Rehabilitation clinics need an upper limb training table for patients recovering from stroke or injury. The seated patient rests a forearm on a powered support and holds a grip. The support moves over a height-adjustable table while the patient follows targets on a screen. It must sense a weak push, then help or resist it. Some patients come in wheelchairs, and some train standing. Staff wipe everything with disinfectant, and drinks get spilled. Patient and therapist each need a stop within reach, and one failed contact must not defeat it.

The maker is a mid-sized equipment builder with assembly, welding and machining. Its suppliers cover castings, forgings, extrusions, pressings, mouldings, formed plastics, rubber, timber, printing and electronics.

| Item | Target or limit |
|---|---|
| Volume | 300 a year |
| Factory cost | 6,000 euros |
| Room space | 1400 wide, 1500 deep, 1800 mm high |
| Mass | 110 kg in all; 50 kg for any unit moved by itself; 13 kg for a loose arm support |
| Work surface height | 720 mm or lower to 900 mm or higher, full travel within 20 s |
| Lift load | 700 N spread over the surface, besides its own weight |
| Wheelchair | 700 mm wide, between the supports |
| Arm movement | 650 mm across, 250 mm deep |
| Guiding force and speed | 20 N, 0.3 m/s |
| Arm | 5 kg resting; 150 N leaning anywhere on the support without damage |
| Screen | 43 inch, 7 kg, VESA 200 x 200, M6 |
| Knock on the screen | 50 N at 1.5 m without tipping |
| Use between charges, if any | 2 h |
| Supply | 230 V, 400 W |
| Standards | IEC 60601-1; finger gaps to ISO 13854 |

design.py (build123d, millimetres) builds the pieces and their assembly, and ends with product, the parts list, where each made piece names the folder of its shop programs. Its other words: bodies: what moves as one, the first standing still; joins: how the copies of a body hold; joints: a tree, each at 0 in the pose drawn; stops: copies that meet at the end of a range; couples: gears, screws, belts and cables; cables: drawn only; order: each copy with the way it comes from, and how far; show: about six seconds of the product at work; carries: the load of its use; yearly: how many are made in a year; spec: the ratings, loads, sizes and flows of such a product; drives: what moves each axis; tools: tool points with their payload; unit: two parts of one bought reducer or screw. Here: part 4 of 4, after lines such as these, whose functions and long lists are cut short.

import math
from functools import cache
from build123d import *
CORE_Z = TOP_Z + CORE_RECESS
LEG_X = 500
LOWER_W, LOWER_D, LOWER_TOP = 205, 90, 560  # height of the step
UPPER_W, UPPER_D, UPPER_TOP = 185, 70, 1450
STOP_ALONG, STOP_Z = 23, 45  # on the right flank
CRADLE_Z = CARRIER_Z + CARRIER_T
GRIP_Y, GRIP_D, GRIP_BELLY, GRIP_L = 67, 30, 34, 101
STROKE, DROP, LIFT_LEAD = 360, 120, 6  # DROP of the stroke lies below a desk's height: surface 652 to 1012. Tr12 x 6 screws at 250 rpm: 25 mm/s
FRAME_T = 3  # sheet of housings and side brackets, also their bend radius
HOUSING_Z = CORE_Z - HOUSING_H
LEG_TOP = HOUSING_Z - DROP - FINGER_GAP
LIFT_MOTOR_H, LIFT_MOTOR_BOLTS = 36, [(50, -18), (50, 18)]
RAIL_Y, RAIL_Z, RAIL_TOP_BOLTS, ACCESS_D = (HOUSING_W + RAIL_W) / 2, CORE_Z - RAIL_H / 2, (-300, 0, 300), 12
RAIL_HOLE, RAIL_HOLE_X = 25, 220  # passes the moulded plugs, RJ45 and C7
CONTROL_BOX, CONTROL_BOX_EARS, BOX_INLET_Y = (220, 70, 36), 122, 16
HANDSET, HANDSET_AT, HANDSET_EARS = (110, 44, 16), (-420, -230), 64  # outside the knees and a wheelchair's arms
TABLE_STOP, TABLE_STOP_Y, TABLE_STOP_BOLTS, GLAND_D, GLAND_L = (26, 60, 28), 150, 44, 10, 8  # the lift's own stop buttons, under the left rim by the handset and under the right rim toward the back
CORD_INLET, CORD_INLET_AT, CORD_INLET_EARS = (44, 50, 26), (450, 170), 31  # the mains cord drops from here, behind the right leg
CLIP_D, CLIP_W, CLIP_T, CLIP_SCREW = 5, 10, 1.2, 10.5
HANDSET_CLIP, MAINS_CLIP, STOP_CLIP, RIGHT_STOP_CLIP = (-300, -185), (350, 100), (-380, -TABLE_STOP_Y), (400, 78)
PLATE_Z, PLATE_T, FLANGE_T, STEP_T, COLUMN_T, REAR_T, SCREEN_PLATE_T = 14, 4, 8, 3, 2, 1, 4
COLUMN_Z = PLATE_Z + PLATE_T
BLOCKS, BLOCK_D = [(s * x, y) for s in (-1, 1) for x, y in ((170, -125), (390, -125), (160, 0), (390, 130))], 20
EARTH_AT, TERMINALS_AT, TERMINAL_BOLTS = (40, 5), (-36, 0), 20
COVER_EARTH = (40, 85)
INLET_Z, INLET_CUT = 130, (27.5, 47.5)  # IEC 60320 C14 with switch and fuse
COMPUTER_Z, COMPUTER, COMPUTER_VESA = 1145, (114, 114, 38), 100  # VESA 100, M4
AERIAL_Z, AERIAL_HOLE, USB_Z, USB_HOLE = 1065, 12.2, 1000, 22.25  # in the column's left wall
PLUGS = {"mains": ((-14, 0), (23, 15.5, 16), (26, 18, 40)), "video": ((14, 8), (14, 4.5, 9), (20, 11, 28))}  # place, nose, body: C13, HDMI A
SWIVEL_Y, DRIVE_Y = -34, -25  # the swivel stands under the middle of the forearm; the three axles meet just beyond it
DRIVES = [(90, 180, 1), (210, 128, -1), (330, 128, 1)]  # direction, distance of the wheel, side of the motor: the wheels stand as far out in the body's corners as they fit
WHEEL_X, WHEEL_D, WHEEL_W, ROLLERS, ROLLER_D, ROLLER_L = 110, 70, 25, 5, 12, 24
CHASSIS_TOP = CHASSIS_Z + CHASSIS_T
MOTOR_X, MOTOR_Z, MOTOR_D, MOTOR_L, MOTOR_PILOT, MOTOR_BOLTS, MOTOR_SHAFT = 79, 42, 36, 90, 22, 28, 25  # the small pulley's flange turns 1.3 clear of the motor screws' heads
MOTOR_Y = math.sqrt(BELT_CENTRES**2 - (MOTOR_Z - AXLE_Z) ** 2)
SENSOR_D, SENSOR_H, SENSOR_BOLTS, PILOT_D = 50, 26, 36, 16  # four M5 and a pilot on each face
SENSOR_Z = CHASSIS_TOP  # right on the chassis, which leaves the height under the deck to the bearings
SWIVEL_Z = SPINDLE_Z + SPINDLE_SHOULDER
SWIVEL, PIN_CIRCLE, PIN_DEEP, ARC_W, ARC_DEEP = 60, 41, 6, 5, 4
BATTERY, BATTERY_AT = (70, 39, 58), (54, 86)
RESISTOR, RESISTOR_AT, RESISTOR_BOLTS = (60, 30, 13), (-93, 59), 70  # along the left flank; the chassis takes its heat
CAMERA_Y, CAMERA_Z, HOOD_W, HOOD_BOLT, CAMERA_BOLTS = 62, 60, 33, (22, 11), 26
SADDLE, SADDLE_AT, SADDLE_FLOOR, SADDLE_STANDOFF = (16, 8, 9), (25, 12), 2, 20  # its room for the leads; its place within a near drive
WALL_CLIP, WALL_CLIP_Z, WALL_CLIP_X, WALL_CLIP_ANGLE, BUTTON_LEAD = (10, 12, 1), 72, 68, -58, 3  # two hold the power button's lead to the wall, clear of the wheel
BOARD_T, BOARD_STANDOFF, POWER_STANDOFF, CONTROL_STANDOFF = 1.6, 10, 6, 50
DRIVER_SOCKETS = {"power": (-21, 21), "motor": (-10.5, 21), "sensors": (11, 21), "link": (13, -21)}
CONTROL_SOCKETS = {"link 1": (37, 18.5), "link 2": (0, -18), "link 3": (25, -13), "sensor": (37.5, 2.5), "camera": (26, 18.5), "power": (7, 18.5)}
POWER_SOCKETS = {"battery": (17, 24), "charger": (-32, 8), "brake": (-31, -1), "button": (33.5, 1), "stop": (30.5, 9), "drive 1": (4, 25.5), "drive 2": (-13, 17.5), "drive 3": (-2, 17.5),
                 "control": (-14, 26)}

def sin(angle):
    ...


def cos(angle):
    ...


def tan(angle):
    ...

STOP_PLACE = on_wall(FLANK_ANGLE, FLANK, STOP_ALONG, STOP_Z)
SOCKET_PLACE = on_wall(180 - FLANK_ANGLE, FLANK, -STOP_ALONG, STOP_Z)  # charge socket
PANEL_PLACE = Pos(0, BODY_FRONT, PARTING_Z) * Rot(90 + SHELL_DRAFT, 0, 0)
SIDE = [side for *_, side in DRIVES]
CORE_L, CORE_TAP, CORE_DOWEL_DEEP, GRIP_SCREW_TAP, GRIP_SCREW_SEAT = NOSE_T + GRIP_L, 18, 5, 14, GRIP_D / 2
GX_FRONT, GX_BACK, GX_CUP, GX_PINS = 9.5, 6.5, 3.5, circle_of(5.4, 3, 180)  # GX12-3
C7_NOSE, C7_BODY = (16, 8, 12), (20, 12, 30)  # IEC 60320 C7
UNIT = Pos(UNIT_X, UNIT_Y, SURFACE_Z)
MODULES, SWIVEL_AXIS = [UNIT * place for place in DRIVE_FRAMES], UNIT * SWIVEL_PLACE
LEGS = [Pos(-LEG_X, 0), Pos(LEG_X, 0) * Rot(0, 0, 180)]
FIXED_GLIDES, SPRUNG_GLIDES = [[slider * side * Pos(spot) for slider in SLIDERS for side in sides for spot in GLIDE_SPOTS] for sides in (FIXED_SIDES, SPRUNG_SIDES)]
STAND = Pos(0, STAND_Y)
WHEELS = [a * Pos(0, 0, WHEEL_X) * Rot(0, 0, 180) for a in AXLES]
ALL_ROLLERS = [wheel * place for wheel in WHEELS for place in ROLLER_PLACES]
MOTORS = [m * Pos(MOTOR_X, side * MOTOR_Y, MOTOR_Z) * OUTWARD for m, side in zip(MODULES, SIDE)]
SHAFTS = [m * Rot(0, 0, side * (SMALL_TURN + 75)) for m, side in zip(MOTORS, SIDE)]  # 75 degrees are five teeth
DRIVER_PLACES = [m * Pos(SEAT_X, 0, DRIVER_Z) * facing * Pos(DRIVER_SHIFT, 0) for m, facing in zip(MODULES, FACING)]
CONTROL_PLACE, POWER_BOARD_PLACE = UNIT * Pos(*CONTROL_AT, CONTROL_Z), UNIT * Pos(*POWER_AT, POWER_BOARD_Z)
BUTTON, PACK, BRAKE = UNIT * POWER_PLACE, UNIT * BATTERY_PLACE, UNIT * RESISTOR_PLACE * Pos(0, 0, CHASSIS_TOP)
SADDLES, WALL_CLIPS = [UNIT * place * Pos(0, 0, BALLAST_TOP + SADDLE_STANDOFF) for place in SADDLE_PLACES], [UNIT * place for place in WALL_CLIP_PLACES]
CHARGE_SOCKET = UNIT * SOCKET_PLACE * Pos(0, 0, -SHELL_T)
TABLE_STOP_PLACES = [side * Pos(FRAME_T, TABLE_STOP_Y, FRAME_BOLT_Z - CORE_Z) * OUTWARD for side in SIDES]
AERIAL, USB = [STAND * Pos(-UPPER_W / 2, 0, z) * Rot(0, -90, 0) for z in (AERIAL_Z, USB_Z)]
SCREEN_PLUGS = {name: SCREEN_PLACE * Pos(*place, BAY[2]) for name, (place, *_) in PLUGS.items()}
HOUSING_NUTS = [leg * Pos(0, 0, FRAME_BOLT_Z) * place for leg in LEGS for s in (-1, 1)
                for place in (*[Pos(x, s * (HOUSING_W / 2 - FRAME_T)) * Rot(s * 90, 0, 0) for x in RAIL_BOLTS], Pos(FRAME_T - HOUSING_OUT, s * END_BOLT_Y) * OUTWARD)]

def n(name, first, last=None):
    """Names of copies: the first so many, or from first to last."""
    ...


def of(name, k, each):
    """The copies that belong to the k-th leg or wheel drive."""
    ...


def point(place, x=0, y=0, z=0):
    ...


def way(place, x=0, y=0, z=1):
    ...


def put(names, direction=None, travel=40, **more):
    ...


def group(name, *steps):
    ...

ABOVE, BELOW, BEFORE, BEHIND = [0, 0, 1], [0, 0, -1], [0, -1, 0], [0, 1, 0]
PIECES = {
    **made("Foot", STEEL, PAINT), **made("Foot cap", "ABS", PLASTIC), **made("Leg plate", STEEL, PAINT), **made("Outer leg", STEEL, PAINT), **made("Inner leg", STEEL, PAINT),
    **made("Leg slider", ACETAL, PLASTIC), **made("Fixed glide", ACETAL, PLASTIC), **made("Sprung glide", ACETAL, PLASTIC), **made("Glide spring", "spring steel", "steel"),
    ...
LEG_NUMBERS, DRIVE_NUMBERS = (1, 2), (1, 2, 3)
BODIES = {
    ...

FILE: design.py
    **{f"wheel {k}": [f"{name}-{k}" for name in ("Axle", "Axle circlip", "Wheel pulley", "Set screw", "Wheel key", "Wheel hub", "Wheel washer", "Wheel screw")]
       + of("Axle bearing inner ring", k, 2) for k in DRIVE_NUMBERS},
    **{f"roller {k}": [roller] for k, roller in enumerate(n("Roller", len(ALL_ROLLERS)), 1)},
    **{f"motor {k}": [f"Motor shaft-{k}", f"Motor pulley-{k}", f"Set screw-{k + 3}"] for k in DRIVE_NUMBERS},
    "cradle": ["Swivel hub-1", *n("Swivel bearing outer ring", 2), "Bearing spacer-1", "Hub circlip-1", "Carrier-1", *n("Carrier screw", 4), "Grip core-1", "Grip screw-1", "Cradle-1",
               *n("Cradle screw", 4), "Pad-1", "Grip-1", "Core dowel-1", "Sleeve screw-1", "Swivel magnet-1", "Splash cap-1"],
    "stop button": ["Stop button head-1"],
    "power button": ["Power button-1"],
    **{f"table stop {k}": [f"Table stop head-{k}"] for k in LEG_NUMBERS},
}

JOINS = [
    *[[cap, f"Foot-{k}", "glue"] for k in LEG_NUMBERS for cap in of("Foot cap", k, 2)],
    *[[nut, f"Foot-{k}", "crimp"] for k in LEG_NUMBERS for nut in of("Rivet nut", k, 2)], *[[nut, "Base plate-1", "crimp"] for nut in n("Rivet nut", 5, 8)],
    *[[f"{a}-{k}", f"{b}-{k}", how] for k in LEG_NUMBERS for a, b, how in (  # MIG welds
        ("Leg plate", "Outer leg", "weld"), ("Inner leg", "Motor housing", "weld"), ("Lift screw clip", "Lift screw", "snap"))],
    *[[sleeve, f"Foot-{k}", "weld"] for k in LEG_NUMBERS for sleeve in of("Foot sleeve", k, 4)],
    *[[tube, "Base plate-1", "weld"] for tube in n("Base beam", 2) + n("Base runner", 2)], *[[beam, runner, "weld"] for beam in n("Base beam", 2) for runner in n("Base runner", 2)],
    ["Top skin-1", "Top core-1", "glue"], ["Code film-1", "Top skin-1", "glue"], ["Running surface-1", "Code film-1", "glue"],
    ["Box plug-1", "Control box-1", "press"], *[[f"{name.capitalize()} plug-1", "Screen-1", "press"] for name in PLUGS],
    *[[block, "Base cover-1", "glue"] for block in n("Cover block", len(BLOCKS))],
    ["Column flange-1", "Lower column-1", "weld"], ["Step plate-1", "Lower column-1", "weld"], ["Upper column-1", "Step plate-1", "weld"], ["Column cap-1", "Upper column-1", "weld"],  # TIG
    ["Nut plate-1", "Lower column-1", "weld"], ["Shelf-1", "Shelf bracket-1", "glue"],
    ["Mains inlet-1", "Lower cover-1", "snap"], ["Grommet-1", "Upper column-1", "snap"], *[[grommet, f"Rail-{k}", "snap"] for k in (1, 2) for grommet in of("Rail grommet", k, 2)],
    *[[nut, f"Motor housing-{k}", "press"] for k in LEG_NUMBERS for nut in of("Housing nut", k, 6)], *[[nut, f"Motor bracket-{k}", "press"] for k in DRIVE_NUMBERS for nut in of("Bracket nut", k, 2)],
    *[[nut, "Lower column-1", "press"] for nut in n("Column nut", 6)], *[[nut, "Upper column-1", "press"] for nut in n("Column nut", 7, 12)],
    *[[part, f"Wheel seat-{k}", "press"] for k in DRIVE_NUMBERS for part in of("Seat dowel", k, 2)],
    *[[part, f"Axle-{k}", "glue"] for k in DRIVE_NUMBERS for part in (*of("Axle bearing inner ring", k, 2), f"Wheel screw-{k}")],  # retaining compound and threadlocker, medium strength
    ["Grip screw-1", "Grip core-1", "glue"],  # threadlocker; motor screws and set screws have a locking patch
    *[[f"Axle circlip-{k}", f"Axle-{k}", "snap"] for k in DRIVE_NUMBERS],
    ["Stop pin-1", "Spindle-1", "press"], ["Spindle circlip-1", "Spindle-1", "snap"], ["Hub circlip-1", "Swivel hub-1", "snap"],
    *[[insert, "Upper shell-1", "press"] for insert in n("Shell insert", 6)],  # their knurls are melted in, and are drawn at the hole's size
    ["Battery foam-1", "Battery clamp-1", "glue"], ["Window-1", "Front panel-1", "glue"], *[[clip, "Skirt-1", "glue"] for clip in n("Wall clip", 2)],
    ["Core dowel-1", "Carrier-1", "press"], ["Swivel magnet-1", "Swivel hub-1", "glue"],
    ["Pad-1", "Cradle-1", "glue"],  # self-adhesive hook and loop, so that it peels back for cleaning and service
]


def hinge(name, on, place, **more):
    return {"name": name, "type": "hinge", "on": on, "moves": name, "at": point(place), "axis": way(place), **more}


# The unit runs free on the table, with no rail or pivot; X, Y and endless yaw all come from its three wheel speeds, and the controller stops it 25 mm short of the rim. "travel" lists
# them as the exercises use them, a reach from the near end to the far one (255 mm) and a sweep about the patient's shoulder from side to side (710 mm)
SHOULDER, SWEEP, REACH = 700, 30.5, (-136, 119)
LIFT_RANGE = [-DROP, STROKE - DROP]
JOINTS = [
    {"name": "lift", "type": "slide", "on": "floor", "moves": "table", "at": [LEG_X, 0, LEG_TOP], "axis": ABOVE, "range": LIFT_RANGE},
    *[hinge(f"{name} {k}", "table", leg * Pos(0, 0, HOUSING_Z)) for k, leg in zip(LEG_NUMBERS, LEGS) for name in ("lift screw", "ball cage")],  # a cage goes round at half its screw's speed
    {"name": "travel", "type": "turn-slide", "on": "table", "moves": "unit", "at": point(UNIT, y=-SHOULDER), "axis": BEHIND, "about": ABOVE,
     "range": {"slide": list(REACH), "turn": [-SWEEP, SWEEP]}, "lifts_off": True},
    *[hinge(f"wheel {k}", "unit", wheel) for k, wheel in zip(DRIVE_NUMBERS, WHEELS)],
    *[hinge(f"roller {k + 1}", f"wheel {k // (2 * ROLLERS) + 1}", roller) for k, roller in enumerate(ALL_ROLLERS)],  # the table turns whichever roller stands on it
    *[hinge(f"motor {k}", "unit", motor) for k, motor in zip(DRIVE_NUMBERS, MOTORS)],
    {"name": "swivel", "type": "hinge", "on": "unit", "moves": "cradle", "at": point(SWIVEL_AXIS, z=SWIVEL_Z), "axis": ABOVE, "range": [-SWIVEL, SWIVEL], "holds_by": "hand"},
    {"name": "stop button", "type": "slide", "on": "unit", "moves": "stop button", "at": point(UNIT * STOP_PLACE), "axis": way(STOP_PLACE, z=-1), "range": [0, 4]},
    {"name": "power button", "type": "slide", "on": "unit", "moves": "power button", "at": point(BUTTON), "axis": way(BUTTON, z=-1), "range": [0, 1.5]},
    *[{"name": f"table stop {k}", "type": "slide", "on": "table", "moves": f"table stop {k}", "at": point(place, z=TABLE_STOP[2]), "axis": way(place, z=-1), "range": [0, 4]}
      for k, place in zip(LEG_NUMBERS, TABLE_STOP_PLACES)],
]


def guide_steps(i):
    """One slider, and its glides a side at a time; a funnel presses the sprung ones in as the outer leg goes over them."""
    pairs = [(name, places, j) for name, places in (("Fixed glide", FIXED_GLIDES), ("Glide spring", SPRUNG_GLIDES), ("Sprung glide", SPRUNG_GLIDES)) for j in (2 * i - 1, 2 * i)]
    return [put(f"Leg slider-{i}", BELOW, 300), *[put(of(name, j, 2), way(places[2 * j - 1]), 25) for name, places, j in pairs]]


def leg_steps(k):
    """One lifting leg with its foot."""
    c = lambda name: f"{name}-{k}"
    return [
        group(c("outer"), put(c("Outer leg")), put(c("Leg plate"), BELOW)),
        group(c("foot"), put(c("Foot")), put(of("Foot sleeve", k, 4), BELOW, 60), put(of("Rivet nut", k, 2), BELOW), put(of("Leveller", k, 2), BELOW)),
        group(c("spindle"), put([c("Lift screw"), c("Lift nut tube")]), put([c("Thrust bearing washer"), c("Thrust bearing balls"), c("Thrust bearing seat")], ABOVE, 80)),
        group(c("leg"), put(c("Motor housing")), *[put(f"Housing nut-{i + 1}", path=[way(HOUSING_NUTS[i], z=5), [0, 0, 40]]) for i in range(6 * k - 6, 6 * k)],
              put(c("Inner leg"), BELOW), put([c("Lift motor"), c("Lift motor hub")], ABOVE, 60), put(of("Lift motor screw", k, 2), BELOW),
              put("@" + c("spindle"), BELOW, 720), put(c("Lift screw clip"), way(LEGS[k - 1], 0, 1, 0), 15), *guide_steps(2 * k), *guide_steps(2 * k - 1), put("@" + c("outer"), BELOW, 560),
              put(of("Anchor screw", k, 2), BELOW), put("@" + c("foot"), BELOW), put(of("Foot screw", k, 4), BELOW, 70),
              *[put(cap, way(LEGS[k - 1], 0, s, 0)) for cap, s in zip(of("Foot cap", k, 2), (-1, 1))]),
    ]

def drive_steps(k):
    """One wheel seat and one motor, each built aside."""
    c, out, back = (lambda name: f"{name}-{k}"), way(MOTORS[k - 1]), way(MOTORS[k - 1], z=-1)
    bearing = lambda i: [f"Axle bearing outer ring-{i}", f"Axle bearing inner ring-{i}"]
    return [
        group(c("seat"), put(c("Wheel seat")), put(of("Seat dowel", k, 2), BELOW), put(bearing(2 * k - 1), back), put(bearing(2 * k), out), put(c("Axle"), out), put(c("Axle circlip"), back, 10),
              put(c("Wheel pulley"), out, 60), put(c("Set screw"), ABOVE, 20), put(c("Wheel key"), ABOVE, 10)),
        group(c("motor"), put(c("Motor bracket")), put(of("Bracket nut", k, 2), ABOVE, 60), put([c("Gear motor"), c("Motor shaft")], back, 60), put(of("Motor screw", k, 4), out), put(c("Motor pulley"), out),
              put(f"Set screw-{k + 3}", way(SHAFTS[k - 1], 1, 0, 0), 20)),
    ]


def drive_fitting(k):
    c, out = (lambda name: f"{name}-{k}"), way(MOTORS[k - 1])
    return [put("@" + c("seat"), ABOVE, 60), put(of("Seat screw", k, 4), BELOW), put("@" + c("motor"), ABOVE, 60), put(of("Bracket washer", k, 2), BELOW), put(of("Bracket screw", k, 2), BELOW),
            put(c("Belt"), in_place="threaded"),  # slipped over the pulleys with the bracket at the inner end of its slots, then tensioned
            put([c("Wheel hub"), *of("Roller", k, 2 * ROLLERS)], out, 90), put(c("Wheel washer"), out), put(c("Wheel screw"), out)]


swivel_bearing = lambda i: [f"Swivel bearing outer ring-{i}", f"Swivel bearing inner ring-{i}"]
ORDER = [
    *leg_steps(1), *leg_steps(2),
    group("top", put("Top core-1"), put(n("Top insert", 10), BELOW), put("Top skin-1", ABOVE, 60), put("Code film-1", ABOVE), put("Running surface-1", ABOVE),
          put(["Control box-1", "Handset-1", "Cord inlet-1"], BELOW), put(n("Box screw", 6), BELOW)),
    put("@leg-1"), put("Rail-1", BEHIND), put("@leg-2", BELOW, 60), put(n("Rail screw", 4), BEHIND), put("Rail-2", BEFORE), put(n("Rail screw", 5, 8), BEFORE),
    put(["Rail grommet-1", "Rail grommet-4"], BEFORE, 15), put(["Rail grommet-2", "Rail grommet-3"], BEHIND, 15),
    *[step for k, side in ((1, [-1, 0, 0]), (2, [1, 0, 0])) for step in (put(f"Side bracket-{k}", side), put(of("Side bracket screw", k, 2), side))],
    *[step for k, place in zip(LEG_NUMBERS, TABLE_STOP_PLACES)
      for step in (put([f"Table stop box-{k}", f"Table stop head-{k}"], way(place)), put(of("Table stop screw", k, 2), way(place, z=-1)))],
    put("@top", ABOVE, 80), put(n("Top screw", 10), BELOW, 60), put("Box plug-1", [1, 0, 0], 20), put(n("Cable clip", 4), BELOW), put(n("Clip screw", 4), BELOW),

    group("cover", put("Base cover-1"), put(n("Cover block", len(BLOCKS)), BELOW, 60)),
    group("upper column", put("Upper column-1"), put(n("Column nut", 7, 12), path=[[0, -5, 0], [0, 0, 900]])),
    group("column", put("Lower column-1"), put(n("Column nut", 6), path=[[0, -5, 0], [0, 0, 560]]), put("Nut plate-1", ABOVE, 140), put("Column flange-1", BELOW),
          put("Step plate-1", ABOVE), put("@upper column", ABOVE), put("Column cap-1", ABOVE),
          *[put(names, path=[[0, 0, 15], [0, 80, 0]]) for names in (["Terminal block-1", "Earth tag-1"], "Earth washer-1", [*n("Terminal screw", 2), "Earth screw-1"])]),  # after welding and coating
    group("lower cover", put("Lower cover-1"), put("Mains inlet-1", BEHIND, 60), put("Earth screw-2", BEHIND), put("Earth tag-2", BEFORE), put("Earth washer-2", BEFORE), put("Earth nut-1", BEFORE)),
    group("shelf", put("Shelf bracket-1"), put("Shelf-1", ABOVE)),
    group("stand", put("Base plate-1"), put(n("Base beam", 2), ABOVE), put(n("Base runner", 2), ABOVE), put(n("Rivet nut", 5, 8), BELOW), put(n("Leveller", 5, 8), BELOW),
          put("@cover", ABOVE, 60), put(n("Cover screw", len(BLOCKS)), BELOW), put("@column", ABOVE, 60), put(n("Column screw", 6), BELOW),
          put(["Aerial-1", "USB socket-1"], way(AERIAL)), put(["Aerial nut-1", "USB socket nut-1"], path=[way(AERIAL, z=-50), [0, 80, 0]]),
          put("Computer-1", BEHIND, 100), put(n("Computer screw", 4), BEFORE), put("Grommet-1", BEFORE), put("Screen plate-1", BEFORE), put(n("Screen plate screw", 4), BEHIND, 90),
          put(["Screen-1", "Screen panel-1"], BEFORE), put(n("Screen screw", 4), BEHIND, 90), put([f"{name.capitalize()} plug-1" for name in PLUGS], BEHIND, 120),
          put("@lower cover", BEHIND, 60), put("Upper cover-1", BEHIND), put(n("Rear cover screw", 12), BEHIND),
          put("@shelf", BEFORE), put(n("Shelf screw", 4), BEFORE, 20)),
    put("@stand", BEHIND, 200),

    *[step for k in DRIVE_NUMBERS for step in drive_steps(k)],
    group("hub", put("Swivel hub-1"), put(swivel_bearing(2), BELOW), put("Bearing spacer-1", BELOW), put(swivel_bearing(1), BELOW), put("Hub circlip-1", BELOW), put("Swivel magnet-1", BELOW)),
    group("swivel", put("Force sensor-1"), put("Spindle-1", ABOVE), put(n("Sensor screw", 5, 8), ABOVE, 60), put("Stop pin-1", ABOVE, 60),
          put("@hub", ABOVE, 60), put("Spindle circlip-1", ABOVE)),
    group("clamp", put("Battery clamp-1"), put("Battery foam-1", BELOW, 80)),
    group("chassis", put("Chassis-1"), put("Brake resistor-1", ABOVE), put(n("Resistor screw", 2), ABOVE), *[step for k in DRIVE_NUMBERS for step in drive_fitting(k)],
          put(["Counterweight-1", "Ballast-1"], ABOVE, 100), put(n("Weight screw", 4), BELOW), put("@swivel", ABOVE, 80), put(n("Sensor screw", 4), BELOW),
          put("Battery tray-1", ABOVE, 80), put("Battery-1", ABOVE, 80), put("@clamp", ABOVE, 80), put(n("Clamp screw", 4), ABOVE, 80), put("Camera hood-1", ABOVE, 80), put(n("Hood screw", 2), ABOVE, 80), put("Camera-1", ABOVE),
          put(n("Camera screw", 2), ABOVE), put(n("Short standoff", 6) + n("Low standoff", 4) + n("Long standoff", 4) + n("Saddle standoff", 2), ABOVE, 80),
          put("Power board-1", ABOVE, 80), put(n("Board screw", 7, 10), ABOVE, 80),
          put(n("Driver board", 3), ABOVE, 80), put(n("Board screw", 6), ABOVE, 80), put(n("Wire saddle", 2), ABOVE), put(n("Saddle screw", 2), ABOVE)),
    group("panel", put("Front panel-1"), put("Window-1", way(PANEL_PLACE))),
    group("shell", put("Upper shell-1"), put(n("Shell insert", 6), BELOW), put(n("Front post", 4) + n("Ridge post", 2), BELOW)),
    group("grip", put("Carrier-1"), put("Core dowel-1", ABOVE), put("Grip core-1", ABOVE), put("Grip screw-1", BELOW)),
    group("mobile unit", put("Skirt-1"), put("@panel", way(PANEL_PLACE, 0, 1, 0), 90), put(["Power button body-1", "Power button-1"], way(BUTTON), 50), put("Power button nut-1", way(BUTTON, z=-1), 20),
          put("@chassis", ABOVE, 100), put(n("Skid", 3), BELOW), put(n("Skirt screw", 3), BELOW), *[put(clip, path=[way(place, z=1), [0, 0, 40]]) for clip, place in zip(n("Wall clip", 2), WALL_CLIPS)],
          put(["Stop button body-1", "Stop button head-1"], way(STOP_PLACE)), put("Stop button nut-1", path=[way(STOP_PLACE, z=-9), [0, 0, 60]]), put("Stop button contacts-1", ABOVE, 60),
          put("Charge socket-1", path=[way(SOCKET_PLACE, z=-15), [0, 0, 60]]), put("Charge socket nut-1", way(SOCKET_PLACE), 15), put("Control board-1", ABOVE), put(n("Board screw", 11, 14), ABOVE),
          put("@shell", ABOVE, 110), put(n("Post screw", 6), BELOW), put("Splash cap-1", ABOVE), put("@grip", ABOVE), put(n("Carrier screw", 4), ABOVE), put("Cradle-1", ABOVE, 140), put(n("Cradle screw", 4), ABOVE),
          put("Pad-1", ABOVE, 140), put("Grip-1", ABOVE, 130), put("Sleeve screw-1", BEHIND, 20)),
    put("@mobile unit", ABOVE, 60),
]


def cable(d, colour, body, place, *way_points):
    """Straight runs between the points of a place, joined by bends of a little over three diameters' radius."""
    points = [(place * Pos(p)).position for p in way_points]
    runs = [(b - a).normalized() for a, b in zip(points, points[1:])]
    through = [(points[0], runs[0])]
    for corner, before, after in zip(points[1:], runs, runs[1:]):
        tangent = 3.1 * d * tan(before.get_angle(after) / 2)
        through += [(corner - before * tangent, before), (corner + after * tangent, after)]
    through.append((points[-1], runs[-1]))
    return {"d": d, "finish": f"{colour} rubber", "through": [[body, [round(v, 2) for v in p], [round(v, 4) for v in w]] for p, w in through]}


def plug(board, socket, height):
    """From a socket on a board straight up to a height in the unit."""
    x, y, z = (UNIT.inverse() * board * Pos(*socket, BOARD_T + PLUG_FLOOR)).position
    return [(x, y, z), (x, y, height)]


def lead(d, colour, start, *between, end):
    return cable(d, colour, "unit", UNIT, *start, *between, *end[::-1])


def in_unit(place, *points):
    return [tuple((UNIT.inverse() * place * Pos(p)).position) for p in points]


def wires(d, colours, starts, middle, ends):
    """Wires that run side by side through the middle points, the first on the left; each has its own points before and after them."""
    middle = [Vector(p) for p in middle]
    lefts = [[Vector(a.Y - b.Y, b.X - a.X).normalized()] if math.hypot(a.X - b.X, a.Y - b.Y) > 0.01 else [] for a, b in zip(middle, middle[1:])]
    turns = [before + after or lefts[-2] for before, after in zip([[]] + lefts, lefts + [[]])]
    mitres = [(turn[0] + turn[-1]) / (1 + turn[0].dot(turn[-1])) for turn in turns]
    return [cable(d, colour, "unit", UNIT, *start, *[p + mitre * 1.12 * d * ((len(colours) - 1) / 2 - k) for p, mitre in zip(middle, mitres)], *end)
            for k, (colour, start, end) in enumerate(zip(colours, starts, ends))]


def pins(board, socket, pitch, count=2):
    return [in_unit(board * Pos(*socket), ((k - (count - 1) / 2) * pitch, 0, BOARD_T + PLUG_FLOOR)) for k in range(count)]


def beside(k, *points):
    """Points within the k-th drive, with y toward its motor."""
    return in_unit(MODULES[k - 1], *[(x, SIDE[k - 1] * y, z) for x, y, z in points])


def trunk(k, lane, *onward):
    """Past the swivel's magnet and through the saddle beside the k-th drive, in a lane so far from the saddle's middle; then on through points within that drive."""
    x, y = SADDLE_AT[0] + lane, SADDLE_AT[1]
    return beside(k, (x + 3, -16, TRUNK_RUN), (x, y - 10, TRUNK_RUN), *[(x if u is None else u, v, z) for u, v, z in onward])


def motor_leads(k):
    """From the top of the motor to its driver."""
    sockets = sorted(("motor", "sensors"), key=lambda socket: SIDE[k - 1] * DRIVER_SOCKETS[socket][0])
    return [lead(2.6, "black", beside(k, (x, MOTOR_Y, MOTOR_Z + MOTOR_D / 2), (x, MOTOR_Y, LOW_RUN)), end=driver(k, socket, LOW_RUN)) for x, socket in zip((38, 43), sockets)]


PLUG_FLOOR, TRUNK_RUN, LOW_RUN, TOP_RUN = 3, 72, 77, 80.5
power = lambda socket, height: plug(POWER_BOARD_PLACE, POWER_SOCKETS[socket], height)
control = lambda socket, height: plug(CONTROL_PLACE, CONTROL_SOCKETS[socket], height)
driver = lambda k, socket, height: plug(DRIVER_PLACES[k - 1], DRIVER_SOCKETS[socket], height)
power_pins = lambda socket, pitch=2.5, count=2: pins(POWER_BOARD_PLACE, POWER_SOCKETS[socket], pitch, count)
drive_pair = lambda k, *middle: wires(1.5, POLARITY, power_pins(f"drive {k}"), [*middle, driver(k, "power", LOW_RUN)[1]], pins(DRIVER_PLACES[k - 1], DRIVER_SOCKETS["power"], 2.5))
POLARITY = ("red", "black")
STOP_FORK = (0, -22, -39.5)  # the stop lead's sheath ends here
STOP_TAILS = [in_unit(UNIT * STOP_PLACE, (math.copysign(0.7, x), STOP_FORK[1], deep + 0.3 * (y > 0) - 0.3 * (y < 0)), (x, -13, deep), (x, y, deep), (x, y, -34)) for x in (-4.5, 4.5) for y, deep in ((-6, -38.5), (6, -40.5))]
CLIP_RUN = WALL_CLIP[2] + BUTTON_LEAD / 2 + 0.1
LIFT_LEAD_Z, CLIP_Z, TERMINAL_TOP, TAG_Z = HOUSING_Z + FRAME_T + LIFT_MOTOR_H / 2, CORE_Z - CLIP_T - CLIP_D / 2, COLUMN_Z + FLANGE_T + 18, COLUMN_Z + FLANGE_T + 2.5
POLES = [TERMINALS_AT[0] + k * 9 for k in (-1, 0, 1)]
COMPUTER_Y, COMPUTER_FOOT, COMPUTER_HEAD = COLUMN_T + (COMPUTER[2] - UPPER_D) / 2, COMPUTER_Z - COMPUTER[1] / 2, COMPUTER_Z + COMPUTER[1] / 2
TAILS = {name: (STAND.inverse() * SCREEN_PLUGS[name] * Pos(0, 0, -body[2])).position for name, (*_, body) in PLUGS.items()}

# Mobile unit
#   Battery rail, 22.2 V 10 A: pack -> 10 A fuse on the power board.
#   Charge path, 25.2 V 2 A: keyed socket -> 5 A diode -> 3 A fuse -> battery rail. The socket's third pin takes the pack's thermistor to the unit's own charger, which is left out.
#   Switched branch, 0.3 A: battery rail -> 1 A fuse -> power button. It feeds the relay coils and the logic rail, so that the thin leads to both buttons lie behind that fuse.
#   Motor rail, 22.2 V 6 A peak: fuse -> two 16 A relays in series -> soft start, under 1 A -> two wires to each driver, which limits at 2 A, and after 3 s at 1.5 A. Each driver has a
#     three-core lead to its motor, a seven-core lead to its Hall sensors and encoder (5 V 50 mA from the driver), and a serial link to the control board.
#   Relay coils: power button -> one NC contact of the stop button each -> coil -> a transistor of its own, which the controller must enable. The controller reads both
#     contacts and the rail, tries each relay alone before it starts, and after a stop starts again only when the therapist confirms it at the computer.
#   Brake: a dropped relay loads the motor rail with the resistor on the chassis, 8 W when the unit is pushed at 0.3 m/s.
#   Logic rail, 5 V 1 A: power button -> converter -> control board (3.3 V 0.5 A, with the force sensor's bridges and the swivel's angle chip) and camera (0.12 A).
# Table: 230 V, capped at 240 W, from the cord inlet to the control box (both cords to the wall are left out); 24 V 5 A at most and the Hall sensors in one lead to each lift motor; one lead to the handset.
#   The table's own two stop buttons are wired to the control box, in series: each of a button's two NC contacts drops a relay in the motors' supply. The lift needs neither the unit, its battery nor a radio.
# Stand: 230 V 0.5 A from the inlet, with its switch and fuse in the live core, to the terminal block, computer and screen; earth to screws of its own on the column and the lower cover.
#   The computer has a video lead to the screen, and leads to the aerial and the USB socket outside the column. A cordless keyboard with touch pad works it from the shelf, and is left out.
CABLES = [
    *wires(2.2, (*POLARITY, "white"), power_pins("battery", 3.96, 3), [power("battery", LOW_RUN)[1], *trunk(3, -0.4, (None, 68, TRUNK_RUN)), (71, 34, 64)],
           [in_unit(PACK, (-BATTERY[0] / 2, y, z)) for y, z in ((-14.6, 64), (-17.2, 64), (-17.2, 58))]),
    *drive_pair(1, power("drive 1", TRUNK_RUN)[1], *trunk(3, -6, (None, 24, TRUNK_RUN)), (26, 44, LOW_RUN), (13, 78, LOW_RUN)),
    *drive_pair(2, power("drive 2", LOW_RUN)[1]),
    *drive_pair(3, power("drive 3", LOW_RUN)[1], *beside(3, (44, -27, LOW_RUN))),
    cable(4, "yellow", "unit", UNIT, *power("stop", TRUNK_RUN), *trunk(3, 5.6, (None, 62, TRUNK_RUN)), *in_unit(UNIT * STOP_PLACE, (0, STOP_FORK[1] - 9, STOP_FORK[2]), STOP_FORK)),
    *[cable(1.3, colour, "unit", UNIT, *tail) for colour, tail in zip(("yellow", "orange") * 2, STOP_TAILS)],
    cable(BUTTON_LEAD, "black", "unit", UNIT, *power("button", WALL_CLIP_Z), *in_unit(WALL_CLIPS[0], (0, 10, CLIP_RUN), (0, -10, CLIP_RUN)), *in_unit(WALL_CLIPS[1], (0, 9, CLIP_RUN), (0, -9, CLIP_RUN)),
          *in_unit(BUTTON, (0, -16, -10.5), (0, -7, -13.5))),
    *wires(1.5, (*POLARITY, "white"), power_pins("charger", count=3), [power("charger", TRUNK_RUN)[1], *trunk(2, 0, (None, 37.5, TRUNK_RUN), (54, 37.5, TRUNK_RUN), (54, 70, TRUNK_RUN), (52, 88, STOP_Z)),
           *in_unit(CHARGE_SOCKET, (0, 0, -26))], [in_unit(CHARGE_SOCKET, (x, y, -GX_BACK - GX_CUP)) for x, y in (GX_PINS[2], GX_PINS[0], GX_PINS[1])]),
    *wires(1.5, ("white", "white"), power_pins("brake"), [power("brake", TRUNK_RUN)[1], (-40, -90, TRUNK_RUN), *trunk(2, 5, (None, 32.5, TRUNK_RUN), (60, 32.5, TRUNK_RUN), (60, 72, TRUNK_RUN), (60, 80, CHASSIS_TOP + 5)),
           *in_unit(BRAKE, (-RESISTOR[0] / 2 - 8, -10.5, 5))], [in_unit(BRAKE, (-RESISTOR[0] / 2, y, 5)) for y in (-9, -12)]),
    lead(3, "grey", power("control", TRUNK_RUN), *trunk(2, -5, (None, 30, TRUNK_RUN), (10, 56, TOP_RUN)), end=control("power", TOP_RUN)),
    *[wire for k in DRIVE_NUMBERS for wire in motor_leads(k)],
    lead(2.4, "grey", driver(1, "link", TOP_RUN), (21, 60, TOP_RUN), end=control("link 1", TOP_RUN)),
    lead(2.4, "grey", driver(2, "link", TOP_RUN), (-42, -34, TOP_RUN), end=control("link 2", TOP_RUN)),
    lead(2.4, "grey", driver(3, "link", TOP_RUN), (44, -28, TOP_RUN), (16, 6, TOP_RUN), end=control("link 3", TOP_RUN)),
    lead(2.6, "grey", [(0, CAMERA_Y, CAMERA_Z + BOARD_T + 5), (0, CAMERA_Y, TOP_RUN)], end=control("camera", TOP_RUN)),
    lead(3, "grey", [(0, SWIVEL_Y + SENSOR_D / 2, SENSOR_Z + 6), (0, 25, SENSOR_Z + 6)], (20, 25, SENSOR_Z + 6), (20, 25, TOP_RUN), end=control("sensor", TOP_RUN)),
    *[cable(6, "black", "table", leg, (142, 10, LIFT_LEAD_Z), (LEG_X - CONTROL_BOX[0] / 2, 10, LIFT_LEAD_Z)) for leg in LEGS],
    cable(CLIP_D, "black", "table", Location(), (HANDSET_AT[0], HANDSET_AT[1] + HANDSET[1] / 2, CLIP_Z), (HANDSET_AT[0], HANDSET_CLIP[1], CLIP_Z), (4 - RAIL_HOLE_X, HANDSET_CLIP[1], CLIP_Z),
          (4 - RAIL_HOLE_X, -150, CLIP_Z), (4 - RAIL_HOLE_X, -90, RAIL_Z), (4 - RAIL_HOLE_X, -18, RAIL_Z), (-CONTROL_BOX[0] / 2, -18, RAIL_Z)),
    cable(CLIP_D, "yellow", "table", Location(), point(TABLE_STOP_PLACES[0], z=-GLAND_L), point(TABLE_STOP_PLACES[0], z=-40), (STOP_CLIP[0] - 60, STOP_CLIP[1], CLIP_Z), (-4 - RAIL_HOLE_X, STOP_CLIP[1], CLIP_Z),
          (-4 - RAIL_HOLE_X, -90, RAIL_Z), (-4 - RAIL_HOLE_X, -6, RAIL_Z), (-CONTROL_BOX[0] / 2, -6, RAIL_Z)),
    cable(CLIP_D, "yellow", "table", Location(), point(TABLE_STOP_PLACES[1], z=-GLAND_L), point(TABLE_STOP_PLACES[1], z=-33), (508, RIGHT_STOP_CLIP[1], CLIP_Z), (290, RIGHT_STOP_CLIP[1], CLIP_Z),
          (RAIL_HOLE_X + 4, RIGHT_STOP_CLIP[1], RAIL_Z), (RAIL_HOLE_X + 4, -1, RAIL_Z), (CONTROL_BOX[0] / 2, -1, RAIL_Z)),
    cable(CLIP_D, "black", "table", Location(), (CONTROL_BOX[0] / 2 + C7_BODY[2], BOX_INLET_Y, RAIL_Z), (RAIL_HOLE_X - 4, BOX_INLET_Y, RAIL_Z), (RAIL_HOLE_X - 4, MAINS_CLIP[1], RAIL_Z), (290, MAINS_CLIP[1], CLIP_Z),
          (CORD_INLET_AT[0], MAINS_CLIP[1], CLIP_Z), (CORD_INLET_AT[0], CORD_INLET_AT[1] - CORD_INLET[1] / 2, CLIP_Z)),
    *[cable(2.6, colour, "floor", STAND, (x, 9, INLET_Z - 7), (x, -6, INLET_Z - 7), (x, -6, level), (pole, -6, level - 12), (pole, -6, TERMINAL_TOP))
      for colour, x, pole, level in (("brown", -7, POLES[0], 95), ("blue", 7, POLES[1], 85))],
    cable(2.6, "green", "floor", STAND, (0, 9, INLET_Z - 15), (0, -1, INLET_Z - 15), (0, -1, 90), (6, EARTH_AT[1], 70), (6, EARTH_AT[1], TAG_Z), (EARTH_AT[0] - 19, EARTH_AT[1], TAG_Z)),
    cable(2.6, "green", "floor", STAND, (EARTH_AT[0] - 19, EARTH_AT[1] - 2.6, TAG_Z), (10, EARTH_AT[1] - 2.6, TAG_Z), (-6, -6, 62), (POLES[2], -6, 62), (POLES[2], -6, TERMINAL_TOP)),
    cable(2.6, "green", "floor", STAND, (19 - COVER_EARTH[0], LOWER_D / 2 - 2.5, COVER_EARTH[1]), (-10, LOWER_D / 2 - 2.5, COVER_EARTH[1]), (-10, 20, COVER_EARTH[1]), (POLES[2] + 3, 1, 72),
          (POLES[2] + 3, 1, TERMINAL_TOP)),
    cable(6.5, "black", "floor", STAND, (POLES[1] - 4, 16, TERMINAL_TOP), (POLES[1] - 4, 16, 300), (POLES[1] - 4, COMPUTER_Y, 500), (POLES[1] - 4, COMPUTER_Y, COMPUTER_FOOT)),
    cable(6.5, "black", "floor", STAND, (POLES[1] + 4, 16, TERMINAL_TOP), (POLES[1] + 4, 16, 700), (TAILS["mains"].X, 18, 900), (TAILS["mains"].X, 18, TAILS["mains"].Z), TAILS["mains"]),
    cable(6, "grey", "floor", STAND, (35, COMPUTER_Y, COMPUTER_HEAD), (35, COMPUTER_Y, 1225), (TAILS["video"].X, 6, 1280), (TAILS["video"].X, 6, TAILS["video"].Z), TAILS["video"]),
    *[cable(d, "black", "floor", STAND, (deep - UPPER_W / 2, 0, z), (x, 0, z), (x, 0, COMPUTER_FOOT)) for d, deep, x, z in ((3, 12, -45, AERIAL_Z), (4, 22, -20, USB_Z))],
]

LIFT_SPEED, WHEEL_SPEED, PACE, RAMPS = 25, 800, 600, 1.5  # a wheel's degrees a second on the pack's 22.2 V, and in the exercises shown; peak over mean speed of a move


def exercise(targets):
    """Moves to targets (reach, sweep, swivel); a wheel at angle a and distance R from where the axles meet rolls -x sin a + y cos a + R yaw."""
    moves, rolled, last = [], [0, 0, 0], (0, 0)
    for reach, sweep, swivel in targets:
        ahead, yaw, heading = reach - last[0], math.radians(sweep - last[1]), (sweep + last[1]) / 2
        x, y = ahead * sin(heading) - (SHOULDER + DRIVE_Y) * yaw, ahead * cos(heading)
        rolls = [math.degrees((y * cos(a) - x * sin(a) + distance * yaw) / (WHEEL_D / 2)) for a, distance, _ in DRIVES]
        rolled = [r - more for r, more in zip(rolled, rolls)]
        seconds = math.ceil(10 * RAMPS * max(map(abs, rolls)) / PACE) / 10
        moves.append({"move": {"travel.slide": reach, "travel.turn": sweep, "swivel": swivel, **{f"wheel {k}": round(r) for k, r in zip(DRIVE_NUMBERS, rolled)}}, "seconds": seconds})
        last = reach, sweep
    return moves


SHOW = [{"move": {"lift": -2 * LIFT_SPEED}, "seconds": 2, "steady": True}, *exercise([(115, 0, 0), (115, -18, 35), (-130, 0, 0), (115, 18, -35), (0, 0, 0)])]

product = {
    "name": "Tabletop upper limb rehabilitation robot",
    "yearly": 300,
    "pieces": PIECES,
    "bodies": BODIES,
    "joins": JOINS,
    "joints": JOINTS,
    "stops": [*[{"joint": "swivel", "at": end, "between": ["Swivel hub-1", "Stop pin-1"]} for end in (-SWIVEL, SWIVEL)],
              *[{"joint": "lift", "at": end, "between": ["Lift screw-1", "Lift nut tube-1"]} for end in LIFT_RANGE]],
    "couples": [
        *[{"follows": f"lift screw {k}", "drive": "lift", "ratio": 360 / LIFT_LEAD, "between": [f"Lift screw-{k}", f"Lift nut tube-{k}"], "unit": True} for k in LEG_NUMBERS],
        *[{"follows": f"motor {k}", "drive": f"wheel {k}", "between": [f"Motor pulley-{k}", f"Wheel pulley-{k}"], "belt": f"Belt-{k}"} for k in DRIVE_NUMBERS],
    ],
    "drives": [
        {"joint": "lift", "by": ["Lift motor-1", "Lift motor hub-1"], "rated": 1800, "peak": 2400, "speed": LIFT_SPEED, "brake": True},  # both legs' motors in step, and self-locking worms for a brake
        # The controller holds the pull to 20 N; the rollers grip that in every direction at a friction of 0.65, with no arm or with 5 kg on the swivelled grip
        *[{"joint": f"wheel {k}", "by": [f"Gear motor-{k}", f"Motor shaft-{k}"], "rated": 1.2, "peak": 1.57, "speed": WHEEL_SPEED} for k in DRIVE_NUMBERS],
    ],
    "tools": [{"on": "Grip core-1", "at": point(UNIT, 0, GRIP_Y, CRADLE_Z + CORE_L / 2), "payload_kg": 5}],
    "cables": CABLES,
    "order": ORDER,
    "show": SHOW,
    "carries": [{"on": ["Cradle-1"], "newtons": 150}, {"on": ["Top core-1"], "newtons": 700}, {"on": ["Shelf-1"], "newtons": 30}],
    "spec": {"grams": 81000, "volts": 230, "watts": 400, "mates": [["Screen plate-1", "VESA 200"]]},
}
